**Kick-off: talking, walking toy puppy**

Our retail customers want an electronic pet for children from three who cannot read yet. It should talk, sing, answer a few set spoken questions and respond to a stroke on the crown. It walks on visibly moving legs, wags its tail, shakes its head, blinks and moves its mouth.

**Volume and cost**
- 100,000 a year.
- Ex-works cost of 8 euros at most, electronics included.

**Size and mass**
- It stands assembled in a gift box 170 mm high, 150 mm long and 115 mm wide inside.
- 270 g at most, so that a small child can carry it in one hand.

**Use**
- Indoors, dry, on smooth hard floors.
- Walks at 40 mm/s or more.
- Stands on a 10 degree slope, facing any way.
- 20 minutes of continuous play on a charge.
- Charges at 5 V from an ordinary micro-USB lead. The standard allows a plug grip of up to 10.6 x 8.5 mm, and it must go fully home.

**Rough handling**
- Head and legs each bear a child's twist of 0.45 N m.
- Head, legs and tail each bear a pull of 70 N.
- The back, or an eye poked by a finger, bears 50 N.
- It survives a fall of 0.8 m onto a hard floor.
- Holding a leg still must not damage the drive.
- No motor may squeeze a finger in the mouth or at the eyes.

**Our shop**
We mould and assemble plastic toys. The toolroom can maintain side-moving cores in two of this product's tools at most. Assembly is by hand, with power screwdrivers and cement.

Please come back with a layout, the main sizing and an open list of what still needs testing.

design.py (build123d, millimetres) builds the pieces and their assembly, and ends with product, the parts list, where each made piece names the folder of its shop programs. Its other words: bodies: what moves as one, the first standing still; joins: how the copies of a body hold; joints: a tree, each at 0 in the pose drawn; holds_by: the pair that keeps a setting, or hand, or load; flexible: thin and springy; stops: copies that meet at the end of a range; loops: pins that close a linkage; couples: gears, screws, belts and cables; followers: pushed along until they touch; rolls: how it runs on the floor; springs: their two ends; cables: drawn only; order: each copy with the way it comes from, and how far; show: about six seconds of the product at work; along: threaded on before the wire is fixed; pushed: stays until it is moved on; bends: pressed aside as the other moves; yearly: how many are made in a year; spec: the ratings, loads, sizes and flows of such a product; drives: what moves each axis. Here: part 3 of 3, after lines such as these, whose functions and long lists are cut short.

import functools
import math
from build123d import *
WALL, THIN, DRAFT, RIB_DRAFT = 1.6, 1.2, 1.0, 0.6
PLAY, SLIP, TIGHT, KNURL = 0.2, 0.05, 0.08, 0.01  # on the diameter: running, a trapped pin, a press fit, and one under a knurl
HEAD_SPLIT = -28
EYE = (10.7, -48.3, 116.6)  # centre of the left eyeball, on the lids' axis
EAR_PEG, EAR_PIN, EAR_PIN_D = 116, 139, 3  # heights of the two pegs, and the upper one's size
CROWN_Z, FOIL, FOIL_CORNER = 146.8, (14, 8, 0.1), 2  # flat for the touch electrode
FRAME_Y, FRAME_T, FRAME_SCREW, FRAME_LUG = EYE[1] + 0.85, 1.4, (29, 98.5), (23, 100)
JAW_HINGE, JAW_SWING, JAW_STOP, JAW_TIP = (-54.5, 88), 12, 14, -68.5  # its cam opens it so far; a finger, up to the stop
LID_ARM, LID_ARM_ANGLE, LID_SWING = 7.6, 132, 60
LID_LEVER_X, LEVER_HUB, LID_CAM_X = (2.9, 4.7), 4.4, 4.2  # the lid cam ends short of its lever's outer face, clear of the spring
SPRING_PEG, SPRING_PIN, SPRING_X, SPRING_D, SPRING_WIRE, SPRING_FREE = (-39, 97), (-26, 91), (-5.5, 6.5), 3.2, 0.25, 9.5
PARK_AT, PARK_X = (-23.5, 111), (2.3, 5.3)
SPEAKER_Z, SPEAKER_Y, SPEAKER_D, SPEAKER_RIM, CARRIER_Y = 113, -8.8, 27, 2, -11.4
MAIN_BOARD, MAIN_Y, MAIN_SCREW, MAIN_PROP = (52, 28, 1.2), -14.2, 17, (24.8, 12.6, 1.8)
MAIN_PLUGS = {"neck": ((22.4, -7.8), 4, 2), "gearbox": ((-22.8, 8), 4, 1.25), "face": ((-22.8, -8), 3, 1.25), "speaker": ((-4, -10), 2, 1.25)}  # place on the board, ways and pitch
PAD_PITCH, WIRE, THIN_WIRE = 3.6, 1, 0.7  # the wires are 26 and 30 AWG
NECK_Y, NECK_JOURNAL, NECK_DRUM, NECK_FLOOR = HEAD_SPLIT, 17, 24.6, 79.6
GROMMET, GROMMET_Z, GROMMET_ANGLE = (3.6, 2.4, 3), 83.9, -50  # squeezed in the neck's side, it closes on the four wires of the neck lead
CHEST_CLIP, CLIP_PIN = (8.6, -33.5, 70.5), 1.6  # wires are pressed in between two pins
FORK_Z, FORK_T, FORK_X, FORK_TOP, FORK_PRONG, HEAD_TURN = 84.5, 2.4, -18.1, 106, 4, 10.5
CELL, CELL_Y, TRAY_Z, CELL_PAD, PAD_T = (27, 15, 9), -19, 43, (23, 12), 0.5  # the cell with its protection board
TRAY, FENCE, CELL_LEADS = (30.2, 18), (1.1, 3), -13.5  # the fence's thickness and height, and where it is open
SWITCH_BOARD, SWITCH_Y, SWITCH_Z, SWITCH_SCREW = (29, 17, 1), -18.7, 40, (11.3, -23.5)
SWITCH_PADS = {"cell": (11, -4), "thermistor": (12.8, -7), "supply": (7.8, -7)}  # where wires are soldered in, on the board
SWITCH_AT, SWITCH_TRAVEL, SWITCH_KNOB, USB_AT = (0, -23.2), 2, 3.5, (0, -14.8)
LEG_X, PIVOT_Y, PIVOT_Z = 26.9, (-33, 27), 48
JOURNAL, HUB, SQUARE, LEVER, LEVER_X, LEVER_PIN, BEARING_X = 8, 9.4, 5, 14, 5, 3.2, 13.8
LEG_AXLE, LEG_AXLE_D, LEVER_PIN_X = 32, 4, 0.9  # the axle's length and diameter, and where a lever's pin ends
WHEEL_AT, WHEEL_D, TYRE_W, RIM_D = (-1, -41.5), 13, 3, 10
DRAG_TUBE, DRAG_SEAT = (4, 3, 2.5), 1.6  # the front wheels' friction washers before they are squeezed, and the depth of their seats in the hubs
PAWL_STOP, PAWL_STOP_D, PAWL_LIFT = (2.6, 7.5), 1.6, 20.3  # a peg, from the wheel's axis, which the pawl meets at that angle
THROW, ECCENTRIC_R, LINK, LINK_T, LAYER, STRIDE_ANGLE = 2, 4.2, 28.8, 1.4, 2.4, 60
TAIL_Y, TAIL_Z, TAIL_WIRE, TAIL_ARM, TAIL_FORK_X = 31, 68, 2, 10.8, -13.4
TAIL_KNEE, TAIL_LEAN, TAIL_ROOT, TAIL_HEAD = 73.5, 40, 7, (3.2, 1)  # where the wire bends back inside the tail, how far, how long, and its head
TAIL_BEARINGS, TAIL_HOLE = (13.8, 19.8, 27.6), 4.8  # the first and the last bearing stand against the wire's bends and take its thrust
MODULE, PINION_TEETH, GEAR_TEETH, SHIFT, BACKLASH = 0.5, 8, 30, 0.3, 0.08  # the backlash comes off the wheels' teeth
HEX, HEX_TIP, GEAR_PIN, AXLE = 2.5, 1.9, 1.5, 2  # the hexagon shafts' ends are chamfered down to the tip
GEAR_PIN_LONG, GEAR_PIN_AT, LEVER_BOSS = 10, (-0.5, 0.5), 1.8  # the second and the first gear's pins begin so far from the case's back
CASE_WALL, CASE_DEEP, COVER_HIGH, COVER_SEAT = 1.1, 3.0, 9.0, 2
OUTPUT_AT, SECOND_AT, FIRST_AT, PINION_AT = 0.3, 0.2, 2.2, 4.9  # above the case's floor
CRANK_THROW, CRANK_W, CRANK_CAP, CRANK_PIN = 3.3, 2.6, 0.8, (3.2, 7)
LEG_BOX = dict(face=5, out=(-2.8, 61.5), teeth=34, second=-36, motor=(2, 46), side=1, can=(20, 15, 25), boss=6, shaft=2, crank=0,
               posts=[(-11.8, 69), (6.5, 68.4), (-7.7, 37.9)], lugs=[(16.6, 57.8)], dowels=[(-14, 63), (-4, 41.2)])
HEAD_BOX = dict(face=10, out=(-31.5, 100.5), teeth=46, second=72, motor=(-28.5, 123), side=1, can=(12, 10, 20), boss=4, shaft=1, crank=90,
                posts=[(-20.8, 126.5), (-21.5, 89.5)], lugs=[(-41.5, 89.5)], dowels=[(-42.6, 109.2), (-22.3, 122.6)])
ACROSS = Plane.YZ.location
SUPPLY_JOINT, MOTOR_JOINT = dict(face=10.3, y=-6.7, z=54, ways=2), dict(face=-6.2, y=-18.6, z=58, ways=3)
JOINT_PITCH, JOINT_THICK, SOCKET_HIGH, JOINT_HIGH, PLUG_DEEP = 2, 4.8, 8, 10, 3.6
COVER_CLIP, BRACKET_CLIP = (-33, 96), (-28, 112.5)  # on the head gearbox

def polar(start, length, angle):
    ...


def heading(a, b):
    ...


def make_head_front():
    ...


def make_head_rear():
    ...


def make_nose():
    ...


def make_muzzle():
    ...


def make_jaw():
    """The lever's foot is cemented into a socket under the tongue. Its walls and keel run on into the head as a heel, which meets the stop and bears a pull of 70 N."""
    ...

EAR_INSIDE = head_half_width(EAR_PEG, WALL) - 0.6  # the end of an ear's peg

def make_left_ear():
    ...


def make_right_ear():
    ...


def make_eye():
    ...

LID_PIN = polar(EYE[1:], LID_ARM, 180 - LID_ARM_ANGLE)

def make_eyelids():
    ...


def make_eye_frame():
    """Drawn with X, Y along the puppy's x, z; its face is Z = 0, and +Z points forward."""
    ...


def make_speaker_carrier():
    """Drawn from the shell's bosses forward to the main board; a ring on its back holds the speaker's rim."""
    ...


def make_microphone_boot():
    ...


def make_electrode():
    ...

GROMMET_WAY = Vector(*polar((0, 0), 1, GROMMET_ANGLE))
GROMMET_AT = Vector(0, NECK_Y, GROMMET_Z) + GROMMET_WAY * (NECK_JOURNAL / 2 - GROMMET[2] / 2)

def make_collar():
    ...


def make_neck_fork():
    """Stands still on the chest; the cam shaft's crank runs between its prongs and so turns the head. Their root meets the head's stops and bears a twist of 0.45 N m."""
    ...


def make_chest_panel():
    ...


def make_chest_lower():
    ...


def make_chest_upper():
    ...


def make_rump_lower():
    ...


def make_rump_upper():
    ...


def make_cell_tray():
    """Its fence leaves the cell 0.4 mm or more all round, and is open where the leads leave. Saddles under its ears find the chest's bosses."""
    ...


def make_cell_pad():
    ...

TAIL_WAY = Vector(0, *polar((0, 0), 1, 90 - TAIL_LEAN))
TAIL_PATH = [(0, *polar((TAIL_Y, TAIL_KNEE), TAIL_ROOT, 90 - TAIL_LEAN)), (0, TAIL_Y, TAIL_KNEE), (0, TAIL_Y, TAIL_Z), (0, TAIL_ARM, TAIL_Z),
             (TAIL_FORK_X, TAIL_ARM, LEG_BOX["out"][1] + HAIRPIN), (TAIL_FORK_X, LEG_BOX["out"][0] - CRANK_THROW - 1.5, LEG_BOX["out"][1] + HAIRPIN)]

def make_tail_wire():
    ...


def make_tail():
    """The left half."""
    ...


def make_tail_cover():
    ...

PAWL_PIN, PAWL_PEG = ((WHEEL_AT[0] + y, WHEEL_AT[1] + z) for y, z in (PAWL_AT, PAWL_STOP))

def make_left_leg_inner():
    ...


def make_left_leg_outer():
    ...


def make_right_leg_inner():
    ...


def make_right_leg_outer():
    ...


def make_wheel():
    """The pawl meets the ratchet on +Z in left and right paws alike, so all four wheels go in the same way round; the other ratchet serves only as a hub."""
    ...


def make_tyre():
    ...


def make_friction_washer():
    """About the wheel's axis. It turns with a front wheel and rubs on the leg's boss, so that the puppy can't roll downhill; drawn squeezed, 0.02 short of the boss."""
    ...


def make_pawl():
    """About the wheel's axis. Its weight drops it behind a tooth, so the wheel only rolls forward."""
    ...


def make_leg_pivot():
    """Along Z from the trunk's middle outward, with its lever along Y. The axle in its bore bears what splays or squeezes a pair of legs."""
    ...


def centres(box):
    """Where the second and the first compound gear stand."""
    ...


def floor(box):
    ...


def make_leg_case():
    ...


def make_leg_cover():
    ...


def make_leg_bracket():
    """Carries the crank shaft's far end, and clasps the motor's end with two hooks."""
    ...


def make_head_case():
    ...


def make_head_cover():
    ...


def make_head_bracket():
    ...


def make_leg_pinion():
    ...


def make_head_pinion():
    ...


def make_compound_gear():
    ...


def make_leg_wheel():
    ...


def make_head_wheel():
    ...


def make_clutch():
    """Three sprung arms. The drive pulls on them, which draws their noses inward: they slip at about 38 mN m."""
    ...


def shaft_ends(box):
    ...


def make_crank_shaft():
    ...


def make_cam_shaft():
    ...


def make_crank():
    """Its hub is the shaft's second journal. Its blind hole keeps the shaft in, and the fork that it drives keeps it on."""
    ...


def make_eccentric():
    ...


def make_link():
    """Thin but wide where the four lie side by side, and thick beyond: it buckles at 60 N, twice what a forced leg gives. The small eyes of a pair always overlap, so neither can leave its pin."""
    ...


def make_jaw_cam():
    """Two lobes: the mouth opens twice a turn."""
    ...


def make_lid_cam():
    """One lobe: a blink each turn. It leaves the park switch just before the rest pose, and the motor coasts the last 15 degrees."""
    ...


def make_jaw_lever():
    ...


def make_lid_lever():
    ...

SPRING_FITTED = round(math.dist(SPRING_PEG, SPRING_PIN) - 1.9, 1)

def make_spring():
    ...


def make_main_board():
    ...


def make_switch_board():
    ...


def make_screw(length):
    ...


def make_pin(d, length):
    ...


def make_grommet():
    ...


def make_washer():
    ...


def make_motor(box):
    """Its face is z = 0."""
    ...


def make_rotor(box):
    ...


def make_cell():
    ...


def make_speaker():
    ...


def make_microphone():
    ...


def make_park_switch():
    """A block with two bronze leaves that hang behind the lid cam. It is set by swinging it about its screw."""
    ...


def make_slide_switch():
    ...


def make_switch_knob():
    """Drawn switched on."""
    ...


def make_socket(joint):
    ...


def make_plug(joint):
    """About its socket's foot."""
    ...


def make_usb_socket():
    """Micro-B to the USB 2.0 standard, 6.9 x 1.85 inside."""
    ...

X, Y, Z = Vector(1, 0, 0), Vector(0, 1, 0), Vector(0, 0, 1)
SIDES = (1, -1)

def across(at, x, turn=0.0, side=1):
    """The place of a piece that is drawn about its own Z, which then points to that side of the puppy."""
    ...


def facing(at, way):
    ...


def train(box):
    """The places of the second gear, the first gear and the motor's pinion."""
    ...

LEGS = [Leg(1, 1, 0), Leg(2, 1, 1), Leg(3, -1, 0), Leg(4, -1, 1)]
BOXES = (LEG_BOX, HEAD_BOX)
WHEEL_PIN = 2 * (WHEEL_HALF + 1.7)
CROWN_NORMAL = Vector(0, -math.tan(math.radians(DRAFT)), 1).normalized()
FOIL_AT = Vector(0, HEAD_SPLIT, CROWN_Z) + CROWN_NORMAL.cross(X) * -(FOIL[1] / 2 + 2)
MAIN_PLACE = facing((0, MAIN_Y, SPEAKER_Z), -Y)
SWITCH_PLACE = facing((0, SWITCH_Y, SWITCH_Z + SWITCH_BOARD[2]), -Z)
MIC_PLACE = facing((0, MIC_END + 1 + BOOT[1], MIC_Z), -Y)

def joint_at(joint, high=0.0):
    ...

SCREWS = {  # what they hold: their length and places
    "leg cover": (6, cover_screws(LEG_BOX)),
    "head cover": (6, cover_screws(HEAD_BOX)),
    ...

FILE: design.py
def screw_places(length):
    return [(key, place) for key, (long, places) in SCREWS.items() if long == length for place in places]


def screws(*keys):
    return [f"Screw {SCREWS[key][0]}-{k}" for key in keys for k, (held, _) in enumerate(screw_places(SCREWS[key][0]), 1) if held == key]


def spring_ends(x):
    way = heading(SPRING_PEG, SPRING_PIN)
    start = polar(SPRING_PEG, 0.9, way)
    return Vector(x, *start), Vector(x, *polar(start, SPRING_FITTED, way))


if __name__ == "__main__":
    screw = {length: make_screw(length) for length in (5, 6, 8)}
    gear, clutch, crank, eye, spring, washer = make_compound_gear(), make_clutch(), make_crank(), make_eye(), make_spring(), make_washer()
    eccentric, link, pivot, wheel, tyre, pawl = make_eccentric(), make_link(), make_leg_pivot(), make_wheel(), make_tyre(), make_pawl()
    friction_washer = make_friction_washer()
    left_inner, left_outer, right_inner, right_outer = make_left_leg_inner(), make_left_leg_outer(), make_right_leg_inner(), make_right_leg_outer()
    gear_pin, wheel_pin, leg_axle, lever_pin = make_pin(GEAR_PIN, GEAR_PIN_LONG), make_pin(AXLE, WHEEL_PIN), make_pin(LEG_AXLE_D, LEG_AXLE), make_pin(AXLE, 2 * HEAD_BOX["face"])
    assembly = Compound(children=[
        Location() * make_chest_lower(),  # Chest lower-1
        Location() * make_chest_upper(),  # Chest upper-1
        Location() * make_rump_lower(),  # Rump lower-1
        Location() * make_rump_upper(),  # Rump upper-1
        Location() * make_chest_panel(),  # Chest panel-1
        Location() * make_collar(),  # Collar-1
        Plane(GROMMET_AT, z_dir=GROMMET_WAY).location * make_grommet(),  # Grommet-1
        Location() * make_neck_fork(),  # Neck fork-1
        Location() * make_tail_wire(),  # Tail wire-1
        Location() * make_tail(),  # Tail-1
        Location() * make_tail_cover(),  # Tail cover-1
        SWITCH_PLACE * make_switch_board(),  # Switch board-1
        facing((*SWITCH_AT, SWITCH_Z), -Z) * make_slide_switch(),  # Slide switch-1
        facing((*SWITCH_AT, SWITCH_Z), -Z) * make_switch_knob(),  # Switch knob-1
        facing((*USB_AT, SWITCH_Z), -Z) * make_usb_socket(),  # USB socket-1
        Pos(0, CELL_Y, TRAY_Z) * make_cell_tray(),  # Cell tray-1
        Pos(0, CELL_Y, TRAY_Z + THIN) * make_cell_pad(),  # Cell pad-1
        Pos(0, CELL_Y, TRAY_Z + THIN + PAD_T) * make_cell(),  # Cell-1
        ACROSS * make_leg_case(),  # Leg gear case-1
        ACROSS * make_leg_cover(),  # Leg gear cover-1
        ACROSS * make_leg_bracket(),  # Leg motor bracket-1
        Pos(joint_at(SUPPLY_JOINT)) * make_socket(SUPPLY_JOINT),  # Supply socket-1
        Pos(joint_at(SUPPLY_JOINT)) * make_plug(SUPPLY_JOINT),  # Supply plug-1
        Pos(joint_at(MOTOR_JOINT)) * make_socket(MOTOR_JOINT),  # Motor socket-1
        Pos(joint_at(MOTOR_JOINT)) * make_plug(MOTOR_JOINT),  # Motor plug-1
        across(LEG_BOX["motor"], LEG_BOX["face"]) * make_motor(LEG_BOX),  # Leg motor-1
        across(LEG_BOX["motor"], LEG_BOX["face"]) * make_rotor(LEG_BOX),  # Leg rotor-1
        train(LEG_BOX)[2] * make_leg_pinion(),  # Leg pinion-1
        across(LEG_BOX["out"], floor(LEG_BOX) + OUTPUT_AT) * make_leg_wheel(),  # Leg output gear-1
        across(LEG_BOX["out"], shaft_ends(LEG_BOX)[0]) * make_crank_shaft(),  # Crank shaft-1
        *[train(box)[0] * gear for box in BOXES],  # Second gear
        *[train(box)[1] * gear for box in BOXES],  # First gear
        *[across(at, box["face"] + start) * gear_pin for box in BOXES for at, start in zip(centres(box), GEAR_PIN_AT)],  # Gear pin
        *[across(box["out"], floor(box) + OUTPUT_AT, box["crank"]) * clutch for box in BOXES],  # Clutch
        *[across(box["out"], shaft_ends(box)[0] + CRANK_W - CRANK_CAP, box["crank"]) * crank for box in BOXES],  # Crank
        *[across(LEG_BOX["out"], leg.side * leg.rear * LAYER, leg.phase, leg.side) * eccentric for leg in LEGS],  # Eccentric
        *[across(leg.eccentric, leg.link_x - leg.link_side * LINK_T / 2, heading(leg.eccentric, leg.pin), leg.link_side) * link for leg in LEGS],  # Link
        *[across(leg.pivot, 0, leg.swing) * Rot(0, 90 - 90 * leg.side, 0) * pivot for leg in LEGS],  # Leg pivot
        *[across((y, PIVOT_Z), -LEG_AXLE / 2) * leg_axle for y in PIVOT_Y],  # Leg axle
        *[leg.place * left_inner for leg in LEGS[:2]],  # Left leg inner
        *[leg.place * left_outer for leg in LEGS[:2]],  # Left leg outer
        *[leg.place * right_inner for leg in LEGS[2:]],  # Right leg inner
        *[leg.place * right_outer for leg in LEGS[2:]],  # Right leg outer
        *[leg.place * across(WHEEL_AT, 0) * wheel for leg in LEGS],  # Wheel
        *[leg.place * across(WHEEL_AT, 0) * tyre for leg in LEGS],  # Tyre
        *[leg.place * across(WHEEL_AT, 0) * friction_washer for leg in LEGS[::2]],  # Friction washer
        *[leg.place * across(WHEEL_AT, -WHEEL_PIN / 2) * wheel_pin for leg in LEGS],  # Wheel axle
        *[leg.place * across(WHEEL_AT, 0) * pawl for leg in LEGS],  # Pawl
        Location() * make_head_front(),  # Head front-1
        Location() * make_head_rear(),  # Head rear-1
        Location() * make_muzzle(),  # Muzzle-1
        Location() * make_nose(),  # Nose-1
        Location() * make_jaw(),  # Jaw-1
        Location() * make_left_ear(),  # Left ear-1
        Location() * make_right_ear(),  # Right ear-1
        *[facing((side * EAR_INSIDE, HEAD_SPLIT, EAR_PEG), -side * X) * washer for side in SIDES],  # Ear washer
        *[Pos(side * EYE[0], *EYE[1:]) * Rot(0, 90 - 90 * side, 0) * eye for side in SIDES],  # Eye
        Location() * make_eyelids(),  # Eyelids-1
        across(EYE[1:], -8) * make_pin(GEAR_PIN, 16),  # Lid axle-1
        across(LID_PIN, -1) * make_pin(GEAR_PIN, 6),  # Lid pin-1
        facing((0, FRAME_Y, 0), -Y) * make_eye_frame(),  # Eye frame-1
        ACROSS * make_head_case(),  # Head gear case-1
        ACROSS * make_head_cover(),  # Head gear cover-1
        ACROSS * make_head_bracket(),  # Head motor bracket-1
        across(HEAD_BOX["motor"], HEAD_BOX["face"], 90) * make_motor(HEAD_BOX),  # Head motor-1
        across(HEAD_BOX["motor"], HEAD_BOX["face"]) * make_rotor(HEAD_BOX),  # Head rotor-1
        train(HEAD_BOX)[2] * make_head_pinion(),  # Head pinion-1
        across(HEAD_BOX["out"], floor(HEAD_BOX) + OUTPUT_AT) * make_head_wheel(),  # Head output gear-1
        across(HEAD_BOX["out"], shaft_ends(HEAD_BOX)[0], HEAD_BOX["crank"]) * make_cam_shaft(),  # Cam shaft-1
        across(HEAD_BOX["out"], 0, HEAD_BOX["crank"]) * make_jaw_cam(),  # Jaw cam-1
        across(HEAD_BOX["out"], 0, HEAD_BOX["crank"]) * make_lid_cam(),  # Lid cam-1
        ACROSS * make_jaw_lever(),  # Jaw lever-1
        ACROSS * make_lid_lever(),  # Lid lever-1
        *[across(at, -HEAD_BOX["face"]) * lever_pin for at in (JAW_HINGE, SPRING_PIN)],  # Lever pin
        *[facing(start, (end - start).normalized()) * spring for start, end in map(spring_ends, SPRING_X)],  # Spring
        ACROSS * make_park_switch(),  # Park switch-1
        facing((0, SPEAKER_Y, SPEAKER_Z), -Y) * make_speaker(),  # Speaker-1
        facing((0, CARRIER_Y, SPEAKER_Z), -Y) * make_speaker_carrier(),  # Speaker carrier-1
        MAIN_PLACE * make_main_board(),  # Main board-1
        MIC_PLACE * make_microphone(),  # Microphone-1
        MIC_PLACE * make_microphone_boot(),  # Microphone boot-1
        facing(FOIL_AT, -CROWN_NORMAL) * make_electrode(),  # Electrode-1
        *[place * screw[5] for _, place in screw_places(5)],  # Screw 5
        *[place * screw[6] for _, place in screw_places(6)],  # Screw 6
        *[place * screw[8] for _, place in screw_places(8)],  # Screw 8
    ])


PURPLE, PINK, WHITE, BLACK, BLUE, NATURAL = (f"{colour} plastic" for colour in ("#8c4fd2", "#ff62b4", "#ecebe6", "#1c1c20", "#1673bd", "#e9e4d4"))
MOULDED = {
    ("ABS", PURPLE): ["Head front", "Head rear", "Chest upper", "Chest lower", "Rump upper", "Rump lower"],
    ("ABS", PINK): ["Left ear", "Right ear", "Left leg inner", "Left leg outer", "Right leg inner", "Right leg outer", "Tail", "Tail cover"],
    ("ABS", WHITE): ["Muzzle", "Jaw", "Jaw lever", "Chest panel"],
    ("ABS", BLACK): ["Nose", "Collar", "Eyelids", "Eye frame", "Speaker carrier", "Cell tray", "Leg gear case", "Leg gear cover", "Leg motor bracket",
                     "Head gear case", "Head gear cover", "Head motor bracket"],
    ("ABS", BLUE): ["Eye"],
    ("acetal (POM)", PURPLE): ["Leg pivot"],
    ("acetal (POM)", NATURAL): ["Leg pinion", "Head pinion", "Second gear", "Clutch", "Crank", "Eccentric", "Jaw cam", "Lid cam", "Wheel"],
    ("PA6", NATURAL): ["First gear", "Leg output gear", "Head output gear", "Link", "Pawl", "Lid lever", "Neck fork"],
    ("rubber NR", "black rubber"): ["Tyre"],
    ("silicone", "black rubber"): ["Microphone boot"],
}
LEG_MOTOR = {"bought": "brushed DC motor FA-130 with knurled shaft, 3 V 0.35 A, 9000 rpm at 0.6 mN m", "material": "steel", "finish": "zinc steel"}
HEAD_MOTOR = {"bought": "brushed DC motor FF-N30 with knurled shaft, 3 V 0.15 A, 9000 rpm at 0.25 mN m", "material": "steel", "finish": "zinc steel"}
POWER_SWITCH = {"bought": f"slide switch SPDT, 12 V 0.1 A, 2 mm pitch, knob {SWITCH_KNOB} long", "finish": BLACK}


def made(name, material, finish):
    return {"folder": name.lower().replace(" ", "_"), "material": material, "finish": finish}


def copies(name, *numbers):
    return [f"{name}-{k}" for k in numbers]


def one(*names):
    return [f"{name}-1" for name in names]


def point(at, x=0.0):
    return [x, *at]


def hinge(name, on, at, axis=X, **more):
    return {"name": name, "type": "hinge", "on": on, "moves": name, "at": list(at), "axis": list(axis), **more}


def put(names, way=None, travel=40, **more):
    return {"put": [names] if isinstance(names, str) else names, **({"from": list(way), "travel": travel} if way else {}), **more}


def gear_joints(box, name, on, shaft):
    second, first = centres(box)
    return [hinge(joint, on, point(at, floor(box))) for joint, at in ((shaft, box["out"]), (f"{name} second gear", second), (f"{name} first gear", first), (f"{name} rotor", box["motor"]))]


def gear_couples(box, name, shaft, k):
    chain = [(shaft, f"{name.title()} output gear-1"), (f"{name} second gear", f"Second gear-{k}"), (f"{name} first gear", f"First gear-{k}"), (f"{name} rotor", f"{name.title()} pinion-1")]
    return [{"follows": fast, "drive": slow, "ratio": -teeth / PINION_TEETH, "between": [small, large]}
            for (slow, large), (fast, small), teeth in zip(chain, chain[1:], (box["teeth"], GEAR_TEETH, GEAR_TEETH))]


def gear_steps(name, k, shaft):
    """The case with its pins, output shaft, motor, gears and cover."""
    return [put(f"{name} gear case-1"), put(copies("Gear pin", 2 * k - 1, 2 * k), X, 15),
            {"group": f"{name} output", "steps": [put(f"{shaft}-1"), put(f"Clutch-{k}", X, 10), put(f"{name} output gear-1", -X, 35)]}, put(f"@{name} output", X),
            put(one(f"{name} motor", f"{name} rotor"), -X), put(f"Second gear-{k}", X, 15), put(f"First gear-{k}", X, 15), put(f"{name} pinion-1", X, 15),
            put(f"{name} gear cover-1", X, 20), put(screws(f"{name.lower()} cover"), X, 15)]


def leg_steps(leg):
    out = leg.side * X
    return [put(leg.halves[0], out, 20), put(screws("legs")[leg.number - 1], out, 15), put(leg.copy("Wheel axle"), out, 15),
            {"group": f"{leg.name} wheel", "steps": [put(leg.copy("Wheel")), put(leg.copy("Tyre"), out, 10), *(put(washer, -X, 10) for washer in leg.washers)]},
            *[put(f"@{leg.name} wheel", out, 15), put(leg.copy("Pawl"), out, 15)][::leg.side], put(leg.halves[1], out, 20)]


LID_RATIO = round(LID_SWING / (heading(JAW_HINGE, polar(EYE[1:], LID_ARM, 180 - LID_ARM_ANGLE + LID_SWING)) - heading(JAW_HINGE, LID_PIN)), 2)
FRONT_LEFT, REAR_LEFT, FRONT_RIGHT, REAR_RIGHT = LEGS
HEAD_PIECES = [*one("Head front", "Head rear", "Muzzle", "Nose", "Left ear", "Right ear", "Eye frame", "Head gear case", "Head gear cover", "Head motor bracket", "Head motor",
                    "Park switch", "Speaker", "Speaker carrier", "Main board", "Microphone", "Microphone boot", "Electrode"),
               *(copy for name in ("Ear washer", "Eye", "Lever pin", "Spring") for copy in copies(name, 1, 2)), *copies("Gear pin", 3, 4),
               *screws("head cover", "head bracket", "park switch", "head", "eye frame", "head gearbox", "eyes", "nose", "ears", "muzzle", "main board")]


def headings(points):
    """The way that a smooth line takes at each of its points."""
    runs = [b - a for a, b in zip(points, points[1:])]
    return [way.normalized() for way in (runs[0], *(a / a.dot(a) + b / b.dot(b) for a, b in zip(runs, runs[1:])), runs[-1])]


def abreast(route, side, d):
    """Two routes for wires that lie together along this one, and begin apart toward that side."""
    points, steps = [Vector(at) for at in route], []
    for way in headings(points):
        side = (side - way * side.dot(way)).normalized()
        steps.append(side * (d + 0.02) / 2)
    return [[at + step * sign for at, step in zip(points, steps)] for sign in (-1, 1)]


def cable(d, colour, start, route, end):
    """Start and end are terminals: a place, and the way that the wire leaves it. All above the neck turns with the head."""
    points = [Vector(at) for at in (start[0], *route, end[0])]
    ways = [start[1].normalized(), *headings(points)[1:-1], -end[1].normalized()]
    return {"d": d, "finish": f"{colour} plastic", "through": [["head" if at.Z > FORK_Z + FORK_T else "trunk", list(at), list(way)] for at, way in zip(points, ways)]}


def twin(d, colours, starts, route, side, ends):
    return [cable(d, *wire) for wire in zip(colours, starts, abreast(route, side, d), ends)]


def terminals(middle, step, way):
    return [(Vector(middle) + step * side / 2, way) for side in (-1, 1)]


def board_pins(name):
    (u, v), ways, pitch = MAIN_PLUGS[name]
    return [((MAIN_PLACE * Pos(u, v + (k - (ways - 1) / 2) * pitch, MAIN_BOARD[2])).position, -Y) for k in range(ways)]


def joint_pins(joint, way):
    """The outer contacts, on the plug's top or at the socket's foot."""
    return terminals(joint_at(joint, JOINT_HIGH if way.Z > 0 else 0), Y * (joint["ways"] - 1) * JOINT_PITCH, way)


def pad(name):
    return (SWITCH_PLACE * Pos(*SWITCH_PADS[name], -WIRE / 2)).position


def cell_lead(colour, k, end):
    step = Y * k * (WIRE + 0.1)
    return cable(WIRE, colour, (Vector(CELL[0] / 2, CELL_LEADS, TRAY_Z + THIN + PAD_T + CELL[2] * 2 / 3) + step, X), [Vector(at) + step for at in CELL_ROUTE], end)


# Clips and grommet keep the wires off all that moves. Their loops let the rear shell stand 30 mm off, and the head 25 mm up, while the plugs are put in
NECK_ROUTE = [(24.5, -28.5, 109), (26, -24.5, 119), (24, -28, 127), (23, -35.5, 122), (24, -36.5, 110), (20.5, -33, 102.5), (floor(HEAD_BOX) + CASE_DEEP + CASE_WALL + 2, *COVER_CLIP),
              (17.6, -33.2, 89.8), (17, -35.4, 87), (10.4, -38.4, 84.6), GROMMET_AT + GROMMET_WAY * GROMMET[2], GROMMET_AT, (2.4, -31.2, 83.4), (-0.6, -28.4, 73.2)]
SUPPLY_ROUTE = [(3, -31.4, 71.2), CHEST_CLIP, (11.5, -33, 68.5), (11.5, -30.5, 57.5), (12.8, -21.9, 57.1), (14.5, -18.7, 64.9), (14.2, -13.4, 70.1)]
MOTOR_ROUTE = [(-1.8, -31, 71.2), (-CHEST_CLIP[0], *CHEST_CLIP[1:]), (-11, -33, 68.8), (-11.2, -30.2, 59), (-12, -25.9, 57.1), (-15.3, -22.3, 58.9), (-17.2, -21.4, 63), (-14.1, -19.3, 70.2)]
PAD_ROUTE, TAG_ROUTE = [(14, -8.8, 49.3), (11.3, -9.5, 42.5)], [(-14.5, -16.5, 54.8), (-18, -12.7, 55.1), (-20, -8.1, 55.6)]
CELL_ROUTE = [(17, -13.4, 49.4), (18.2, -13.4, 45.6), (17.6, -13.4, 44)]
GEARBOX_ROUTE = [(-22, -24, 124), (-22, -28, 131), (-24, -35, 124.5), (-23, -37, 116), (-19.5, -32.5, 109.5), (-14, -28.5, 110), (-floor(HEAD_BOX) - 2, *BRACKET_CLIP)]
HEAD_MOTOR_ROUTE, PARK_ROUTE = [(-13, -28, 115.5)], [(-14.5, -26, 117), (-10, -20.5, 118.5), (-2, -21.5, 117)]
MIC_ROUTE = [(-25.5, -23, 108), (-27, -25, 117), (-27.5, -32, 122), (-28, -37, 112), (-27.5, -36, 97), (-25, -44, 92.5), (-14, -54, 93.5), (-3, -59.5, 96.5)]

FOIL_ROUTE = [(-24, -21.5, 110), (-27.5, -21.5, 120), (-25, -24, 133), (-16, -31, 135), (-6, -33, 141)]
SPEAKER_ROUTE = [(-3, -21, 101), (-3.5, -22, 94.5), (-3.5, -13.5, 96.5), (-3.5, -13.5, 102)]
SUPPLY_PAIR, MOTOR_PAIR = abreast(NECK_ROUTE, Z, WIRE)
HEAD_MOTOR_PAIR, PARK_PAIR = abreast(GEARBOX_ROUTE, Z, THIN_WIRE)[::-1]
LEG_TAGS = (LEG_BOX["face"] - LEG_BOX["can"][2] - 1, LEG_BOX["motor"][0], LEG_BOX["motor"][1] + 5.2)
HEAD_TAGS = (HEAD_BOX["face"] - HEAD_BOX["can"][2] - 2, *HEAD_BOX["motor"])
# Rails: 5 V 0.15 A from the USB socket to the charger (TP4056) on the switch board.
# 3.7 V from the protected cell (3 A), 0.7 A in play and 1.9 A at most, through a resettable fuse (holds 1.1 A, trips by 2.2 A) and two P-channel MOSFETs,
# whose gates the slide switch works: it stops both motors. From there through the supply's in-line connector (2 A) and up the neck to J1 (2 A) of the main board.
# 3.0 V 30 mA from the main board's regulator for controller, memory, touch sensor and microphone.
# Each motor runs one way behind a series resistor, and they never start together. Leg motor (0.35 A, 1.0 A as it starts from a full cell): 2 ohms, MOSFET Q1, J1,
# down the neck and through its own in-line connector. Head motor (0.15 A, 0.5 A as it starts): 3.3 ohms, Q2, J2 (1 A). Park switch: an input of the controller, J2.
# Speaker (0.35 A peak): bridge amplifier PAM8302A, J4. Microphone: MCP6001, J3. Electrode: AT42QT1010, J3. There are no brakes or encoders.
CABLES = [
    *twin(WIRE, ("red", "black"), board_pins("neck")[:2], SUPPLY_PAIR + SUPPLY_ROUTE, X, joint_pins(SUPPLY_JOINT, Z)),
    *twin(WIRE, ("red", "black"), joint_pins(SUPPLY_JOINT, Vector(0, -0.3, -1)), PAD_ROUTE, Y, terminals(pad("supply"), X * -PAD_PITCH, Vector(1, 1, 0.3))),
    *twin(WIRE, ("yellow", "blue"), board_pins("neck")[2:], MOTOR_PAIR + MOTOR_ROUTE, X, joint_pins(MOTOR_JOINT, Vector(-0.6, 0, 1))),
    *twin(WIRE, ("yellow", "blue"), joint_pins(MOTOR_JOINT, Vector(-0.6, 0, -1)), TAG_ROUTE, Y, terminals(LEG_TAGS, Y * 9, Z - Y)),
    cell_lead("red", -1, (pad("cell") + X * PAD_PITCH / 2, X)), cell_lead("black", 0, (pad("cell") - X * PAD_PITCH / 2, 2 * X + Y)), cell_lead("white", 1, (pad("thermistor"), X)),
    *twin(THIN_WIRE, ("orange", "brown"), board_pins("gearbox")[:2], HEAD_MOTOR_PAIR + HEAD_MOTOR_ROUTE, X, terminals(HEAD_TAGS, Z * -0.7 * HEAD_BOX["can"][0], -X - 1.5 * Z)),
    *twin(THIN_WIRE, ("white", "black"), board_pins("gearbox")[2:], PARK_PAIR + PARK_ROUTE, X, terminals((sum(PARK_X) / 2, PARK_AT[0] + 0.3, PARK_AT[1] + 2.6), Y * -2, Z - X)),
    *twin(THIN_WIRE, ("green", "black"), board_pins("face")[:2], MIC_ROUTE, Z, terminals(MIC_PLACE.position, X * 2, Y)),
    cable(THIN_WIRE, "white", board_pins("face")[2], FOIL_ROUTE, (FOIL_AT - CROWN_NORMAL * FOIL[2], -X - Z)),
    *twin(THIN_WIRE, ("grey", "white"), board_pins("speaker"), SPEAKER_ROUTE, Z, terminals((MAIN_PLUGS["speaker"][0][0], SPEAKER_Y - SPEAKER_RIM - 0.8, SPEAKER_Z - 7.5), X * -3, -Y - Z)),
]

product = {
    "name": "Talking toy puppy",
    "yearly": 100000,
    "pieces": {
        **{name: made(name, *stuff) for stuff, names in MOULDED.items() for name in names},
        "Clutch": {**made("Clutch", "acetal (POM)", NATURAL), "flexible": True},
        **{name: made(name, "free-cutting steel 11SMnPb30", "nickel") for name in ("Crank shaft", "Cam shaft")},
        "Tail wire": made("Tail wire", "stainless steel 304", "stainless steel"),
        "Spring": made("Spring", "stainless steel 304", "stainless steel"),
        "Electrode": made("Electrode", "copper", "copper"),
        "Cell pad": made("Cell pad", "foam", "black foam"),
        **{name: made(name, "FR4", "green") for name in ("Main board", "Switch board")},
        **{f"Screw {length}": {"bought": f"TAPPING 2x{length}"} for length in (5, 6, 8)},
        "Ear washer": {"bought": "ISO7089 M2.5"},
        **{name: {"bought": f"ISO2338 {d:g}x{length:g}"} for name, d, length in (
            ("Gear pin", GEAR_PIN, GEAR_PIN_LONG), ("Wheel axle", AXLE, WHEEL_PIN), ("Leg axle", LEG_AXLE_D, LEG_AXLE), ("Lever pin", AXLE, 2 * HEAD_BOX["face"]))},
        **{name: {"bought": f"knurled pin {GEAR_PIN} x {length}", "material": "steel", "finish": "steel"} for name, length in (("Lid axle", 16), ("Lid pin", 6))},
        "Grommet": {"bought": "silicone tube {:g} x {:g}, cut {:g} long".format(*GROMMET), "material": "silicone", "finish": "black rubber"},
        "Friction washer": {"bought": "silicone tube {:g} x {:g}, 50 Shore A, cut {:g} long".format(*DRAG_TUBE), "material": "silicone", "finish": "black rubber"},
        "Leg motor": {**LEG_MOTOR, "grams": 17}, "Leg rotor": LEG_MOTOR, "Head motor": {**HEAD_MOTOR, "grams": 7}, "Head rotor": HEAD_MOTOR,
        "Cell": {"bought": "lithium polymer cell 901525, 3.7 V 300 mAh, 10 C, with protection circuit and 10k thermistor", "finish": "aluminium", "grams": 7},
        "Speaker": {"bought": "speaker 27 mm, 8 ohm 0.5 W", "finish": "blackened steel", "grams": 4},
        "Microphone": {"bought": "electret microphone 6 x 2.7 mm, 2 V 0.5 mA", "finish": "aluminium", "grams": 0.3},
        "Park switch": {"bought": "leaf switch, normally open, 12 V 0.1 A", "material": "phosphor bronze", "finish": "bronze", "flexible": True, "grams": 0.3},
        "Slide switch": {**POWER_SWITCH, "grams": 0.4}, "Switch knob": POWER_SWITCH,
        **{f"{name} {half}": {"bought": f"wire-to-wire {half}, {JOINT_PITCH} mm pitch, {joint['ways']} way, keyed, 100 V 2 A", "material": "PA6", "finish": NATURAL}
           for name, joint in (("Supply", SUPPLY_JOINT), ("Motor", MOTOR_JOINT)) for half in ("socket", "plug")},
        "USB socket": {"bought": "micro USB B socket, upright, 5 V 1.8 A", "finish": "steel", "grams": 0.3},
    },
    "bodies": {
        "trunk": one("Chest lower"),
        "power": one("Switch knob"),
        "crank shaft": [*one("Crank shaft", "Leg output gear", "Clutch", "Crank"), *(leg.copy("Eccentric") for leg in LEGS)],
        "leg second gear": ["Second gear-1"], "leg first gear": ["First gear-1"], "leg rotor": one("Leg rotor", "Leg pinion"),
        **{f"{leg.name} link": [leg.copy("Link")] for leg in LEGS},
        **{f"{leg.name} leg": [*leg.halves, leg.copy("Leg pivot"), leg.copy("Wheel axle"), screws("legs")[leg.number - 1]] for leg in LEGS},
        **{f"{leg.name} wheel": [leg.copy("Wheel"), leg.copy("Tyre"), *leg.washers] for leg in LEGS},
        **{f"{leg.name} pawl": [leg.copy("Pawl")] for leg in LEGS},
        "tail": one("Tail wire", "Tail", "Tail cover"),
        "head": HEAD_PIECES,
        "cam shaft": [*one("Cam shaft", "Head output gear", "Jaw cam", "Lid cam"), "Clutch-2", "Crank-2"],
        "head second gear": ["Second gear-2"], "head first gear": ["First gear-2"], "head rotor": one("Head rotor", "Head pinion"),
        "jaw": one("Jaw", "Jaw lever"), "lid lever": one("Lid lever"), "eyelids": one("Eyelids", "Lid axle", "Lid pin"),
    },
    "joins": [
        ["Chest panel-1", "Chest lower-1", "glue"], ["Jaw-1", "Jaw lever-1", "glue"], ["Electrode-1", "Head front-1", "glue"],
        ["Supply socket-1", "Leg gear cover-1", "glue"], ["Motor socket-1", "Leg motor bracket-1", "glue"],
        ["Cell pad-1", "Cell tray-1", "glue"], ["Cell-1", "Cell pad-1", "glue"],
        ["Slide switch-1", "Switch board-1", "solder"], ["USB socket-1", "Switch board-1", "solder"],
        *([*leg.halves, "glue"] for leg in LEGS),
        ["Tail-1", "Tail cover-1", "glue"],
        *([a, b, "press"] for a, b in [
            one("Leg pinion", "Leg rotor"), one("Head pinion", "Head rotor"), one("Lid axle", "Eyelids"), one("Lid pin", "Eyelids"),
            one("Microphone", "Microphone boot"), one("Microphone boot", "Head front"), one("Grommet", "Neck fork"),
            one("Supply plug", "Supply socket"), one("Motor plug", "Motor socket"),
            *((copy, "Crank shaft-1") for copy in one("Clutch", "Crank") + copies("Eccentric", 1, 2, 3, 4)),
            *((copy, "Cam shaft-1") for copy in ("Clutch-2", "Crank-2", "Jaw cam-1", "Lid cam-1")),
            *((leg.copy("Tyre"), leg.copy("Wheel")) for leg in LEGS),
            *((washer, leg.copy("Wheel")) for leg in LEGS for washer in leg.washers)]),
    ],
    "joints": [
        {"name": "power", "type": "slide", "on": "trunk", "moves": "power", "at": [*SWITCH_AT, SWITCH_Z - 4], "axis": list(X), "range": [-SWITCH_TRAVEL, 0],
         "holds_by": one("Slide switch", "Switch knob")},
        *gear_joints(LEG_BOX, "leg", "trunk", "crank shaft"),
        *(hinge(f"{leg.name} link", "crank shaft", point(leg.eccentric, leg.link_x)) for leg in LEGS),
        *(hinge(f"{leg.name} leg", "trunk", point(leg.pivot, leg.side * BEARING_X)) for leg in LEGS),
        *(hinge(f"{leg.name} wheel", f"{leg.name} leg", leg.point(0, WHEEL_AT)) for leg in LEGS),
        *(hinge(f"{leg.name} pawl", f"{leg.name} leg", leg.point(0, PAWL_PIN), range=[-PAWL_LIFT, 3]) for leg in LEGS),
        # Tail and lids have no stops of their own: their ranges are the strokes of their crank and cam
        hinge("tail", "trunk", (0, TAIL_BEARINGS[0], TAIL_Z), Y, range=[-16, 16]),
        hinge("head", "trunk", (0, NECK_Y, NECK_FLOOR + 1), Z, range=[-HEAD_TURN, HEAD_TURN]),
        *gear_joints(HEAD_BOX, "head", "head", "cam shaft"),
        hinge("jaw", "head", point(JAW_HINGE), range=[0, JAW_STOP]),
        hinge("lid lever", "head", point(JAW_HINGE, LID_LEVER_X[1]), range=[0, JAW_SWING]),
        hinge("eyelids", "head", point(EYE[1:]), range=[0, LID_SWING]),
    ],
    "stops": [
        {"joint": "jaw", "at": JAW_STOP, "between": one("Jaw", "Head front")},
        {"joint": "head", "at": HEAD_TURN, "between": one("Head rear", "Neck fork")}, {"joint": "head", "at": -HEAD_TURN, "between": one("Head front", "Neck fork")},
        *({"joint": f"{leg.name} pawl", "at": -PAWL_LIFT, "between": [leg.copy("Pawl"), leg.halves[0]]} for leg in LEGS),
    ],
    "loops": [
        *({"between": [f"{leg.name} link", f"{leg.name} leg"], "at": point(leg.pin, leg.link_x), "axis": list(X)} for leg in LEGS),
    ],
    "couples": [*gear_couples(LEG_BOX, "leg", "crank shaft", 1), *gear_couples(HEAD_BOX, "head", "cam shaft", 2),
                # The lid pin runs in a slot of the lever, so the ratio varies along the stroke; this is its mean
                {"follows": "eyelids", "drive": "lid lever", "ratio": LID_RATIO, "between": one("Lid pin", "Lid lever")}],
    "followers": [
        {"joint": "tail", "between": one("Tail wire", "Crank"), "pushed": True},
        {"joint": "head", "between": ["Crank-2", "Neck fork-1"], "pushed": True},
        {"joint": "jaw", "between": one("Jaw lever", "Jaw cam"), "toward": -1},
        {"joint": "lid lever", "between": one("Lid lever", "Lid cam"), "toward": -1},
        *({"joint": f"{leg.name} pawl", "between": [leg.copy("Pawl"), leg.copy("Wheel")], "toward": 1} for leg in LEGS),
    ],
    "springs": [{"copy": f"Spring-{k}", "from": [lever, list(spring_ends(x)[0])], "to": ["head", list(spring_ends(x)[1])]} for k, (lever, x) in enumerate(zip(("jaw", "lid lever"), SPRING_X), 1)],
    # The lid cam's lobe closes the park switch once a turn and then leaves it; the leaf holds nothing
    "bends": [one("Park switch", "Lid cam")],
    "rolls": {"along": list(-Y), "wheels": [[f"{leg.name} wheel", leg.copy("Tyre")] for leg in LEGS]},
    "cables": CABLES,
    "drives": [  # 59.8 : 1 and 80.9 : 1, three stages that pass 90% each; the clutches limit the peak
        {"joint": "crank shaft", "by": one("Leg motor", "Leg rotor"), "rated": 0.026, "peak": 0.038, "speed": 900, "brake": False},
        {"joint": "cam shaft", "by": one("Head motor", "Head rotor"), "rated": 0.015, "peak": 0.038, "speed": 660, "brake": False},
    ],
    "order": [
        put("Chest lower-1"), put("Chest panel-1", -Y, 20),
        {"group": "switch board", "steps": [put("Switch board-1"), put(one("Slide switch", "Switch knob"), -Z, 10), put("USB socket-1", -Z, 10)]},
        put("@switch board", Z), put(screws("switch board"), Z),
        put("Cell tray-1", Z), put("Cell pad-1", Z), put("Cell-1", Z), put("Rump lower-1", -Z, 30),
        {"group": "leg drive", "steps": [
            *gear_steps("Leg", 1, "Crank shaft"),
            *(put(leg.copy(piece), -X, 25) for leg in (REAR_LEFT, FRONT_LEFT) for piece in ("Link", "Eccentric")),
            *(put(leg.copy(piece), -X, 25) for leg in (FRONT_RIGHT, REAR_RIGHT) for piece in ("Eccentric", "Link")),
            put("Leg motor bracket-1", -X), put(screws("leg bracket"), -X, 25), put("Crank-1", -X, 15), put("Motor socket-1", -X, 15),
            put(copies("Leg pivot", 1, 2), X, 15), put(copies("Leg axle", 1, 2), -X), put(copies("Leg pivot", 3, 4), -X, 25), put("Tail wire-1", -X, 25)]},
        put("@leg drive", Z, 60), put(screws("leg gearbox"), Z), put("Supply socket-1", X, 20),
        {"group": "head", "steps": [
            put("Head front-1"), put("Electrode-1", -CROWN_NORMAL, 5),
            {"group": "muzzle", "steps": [put("Muzzle-1"), put("Nose-1", -Y, 15), put(screws("nose"), Y, 20)]}, put("@muzzle", -Y, 20), put(screws("muzzle"), Y),
            {"group": "microphone", "steps": [put("Microphone boot-1"), put("Microphone-1", Y, 10)]}, put("@microphone", Y),
            {"group": "head drive", "steps": [
                *gear_steps("Head", 2, "Cam shaft"), put("Park switch-1", -X, 25), put(screws("park switch"), -X, 25),
                put("Lid cam-1", -X, 30), put("Jaw cam-1", -X, 30), put(copies("Lever pin", 1, 2), -X, 30), put("Lid lever-1", -X, 30), put("Jaw lever-1", -X, 30),
                put("Spring-1", -X, 20), put("Spring-2", -Z, 20), put("Head motor bracket-1", -X), put(screws("head bracket"), -X, 20), put("Crank-2", -X, 15),
                {"group": "eyes", "steps": [
                    put("Eye frame-1"), put(copies("Eye", 1, 2), -Y, 25), put(screws("eyes"), Y, 15), put("Eyelids-1", Z, 30), put("Lid axle-1", -X)]},
                put("@eyes", -Y), put(screws("head gearbox"), Y), put("Lid pin-1", -X), put("Neck fork-1", -Z), put("Grommet-1", -Z, 15)]},
            put("@head drive", Y, 60), put(screws("eye frame"), Y), put("Jaw-1", -Y, 30),
            *(step for side, ear, k in ((1, "Left ear-1", 1), (-1, "Right ear-1", 2)) for step in (
                {"group": ear, "steps": [put(ear), put(f"Ear washer-{k}", -side * X, 10), put(screws("ears")[k - 1], -side * X, 15)]}, put(f"@{ear}", Y, 30))),
            {"group": "back of the head", "steps": [put("Head rear-1"), put("Speaker-1", -Y, 30), put("Speaker carrier-1", -Y, 30), put("Main board-1", -Y, 30), put(screws("main board"), -Y, 30)]},
            put("@back of the head", Y), put(screws("head"), Y), put("Collar-1", -Z, 20), put("Chest upper-1", -Z, 20), put(screws("neck"), -Z)]},
        {"put": ["Supply plug-1"], "path": [list(Z * (PLUG_DEEP + PLAY)), list(X * 15)]}, put("Motor plug-1", Z, 15),
        put("@head", Z, 60), put(screws("chest"), -Z, 20),
        {"put": ["Rump upper-1"], "path": [list(Z * (TAIL_KNEE - TAIL_Z - 1)), list(TAIL_WAY * 14), list(Y * 45)]}, put(screws("rump"), -Z, 20),
        put("Tail-1", X, 15), put("Tail cover-1", -X, 15),
        *(step for leg in LEGS for step in leg_steps(leg)),
    ],
    "show": [
        {"move": {"cam shaft": 720}, "seconds": 2.5, "steady": True},
        {"move": {"crank shaft": 2160, "cam shaft": 1440, "roll": 140}, "seconds": 3.5, "steady": True},
    ],
    "spec": {
        "size": [135, 101, 150], "volts": 3.7,
        "grams": 240,
        "loads": [{"joint": "head", "newton_metres": 0.45}, {"joint": "front left leg", "newton_metres": 0.45},  # a child's twist, as toys are tested
                  {"on": "Rump upper-1", "newtons": 50, "way": [0, 0, -1]}, {"on": "Tail-1", "newtons": 70, "way": list(TAIL_WAY), "at": list(TAIL_PATH[0])}],
    },
}
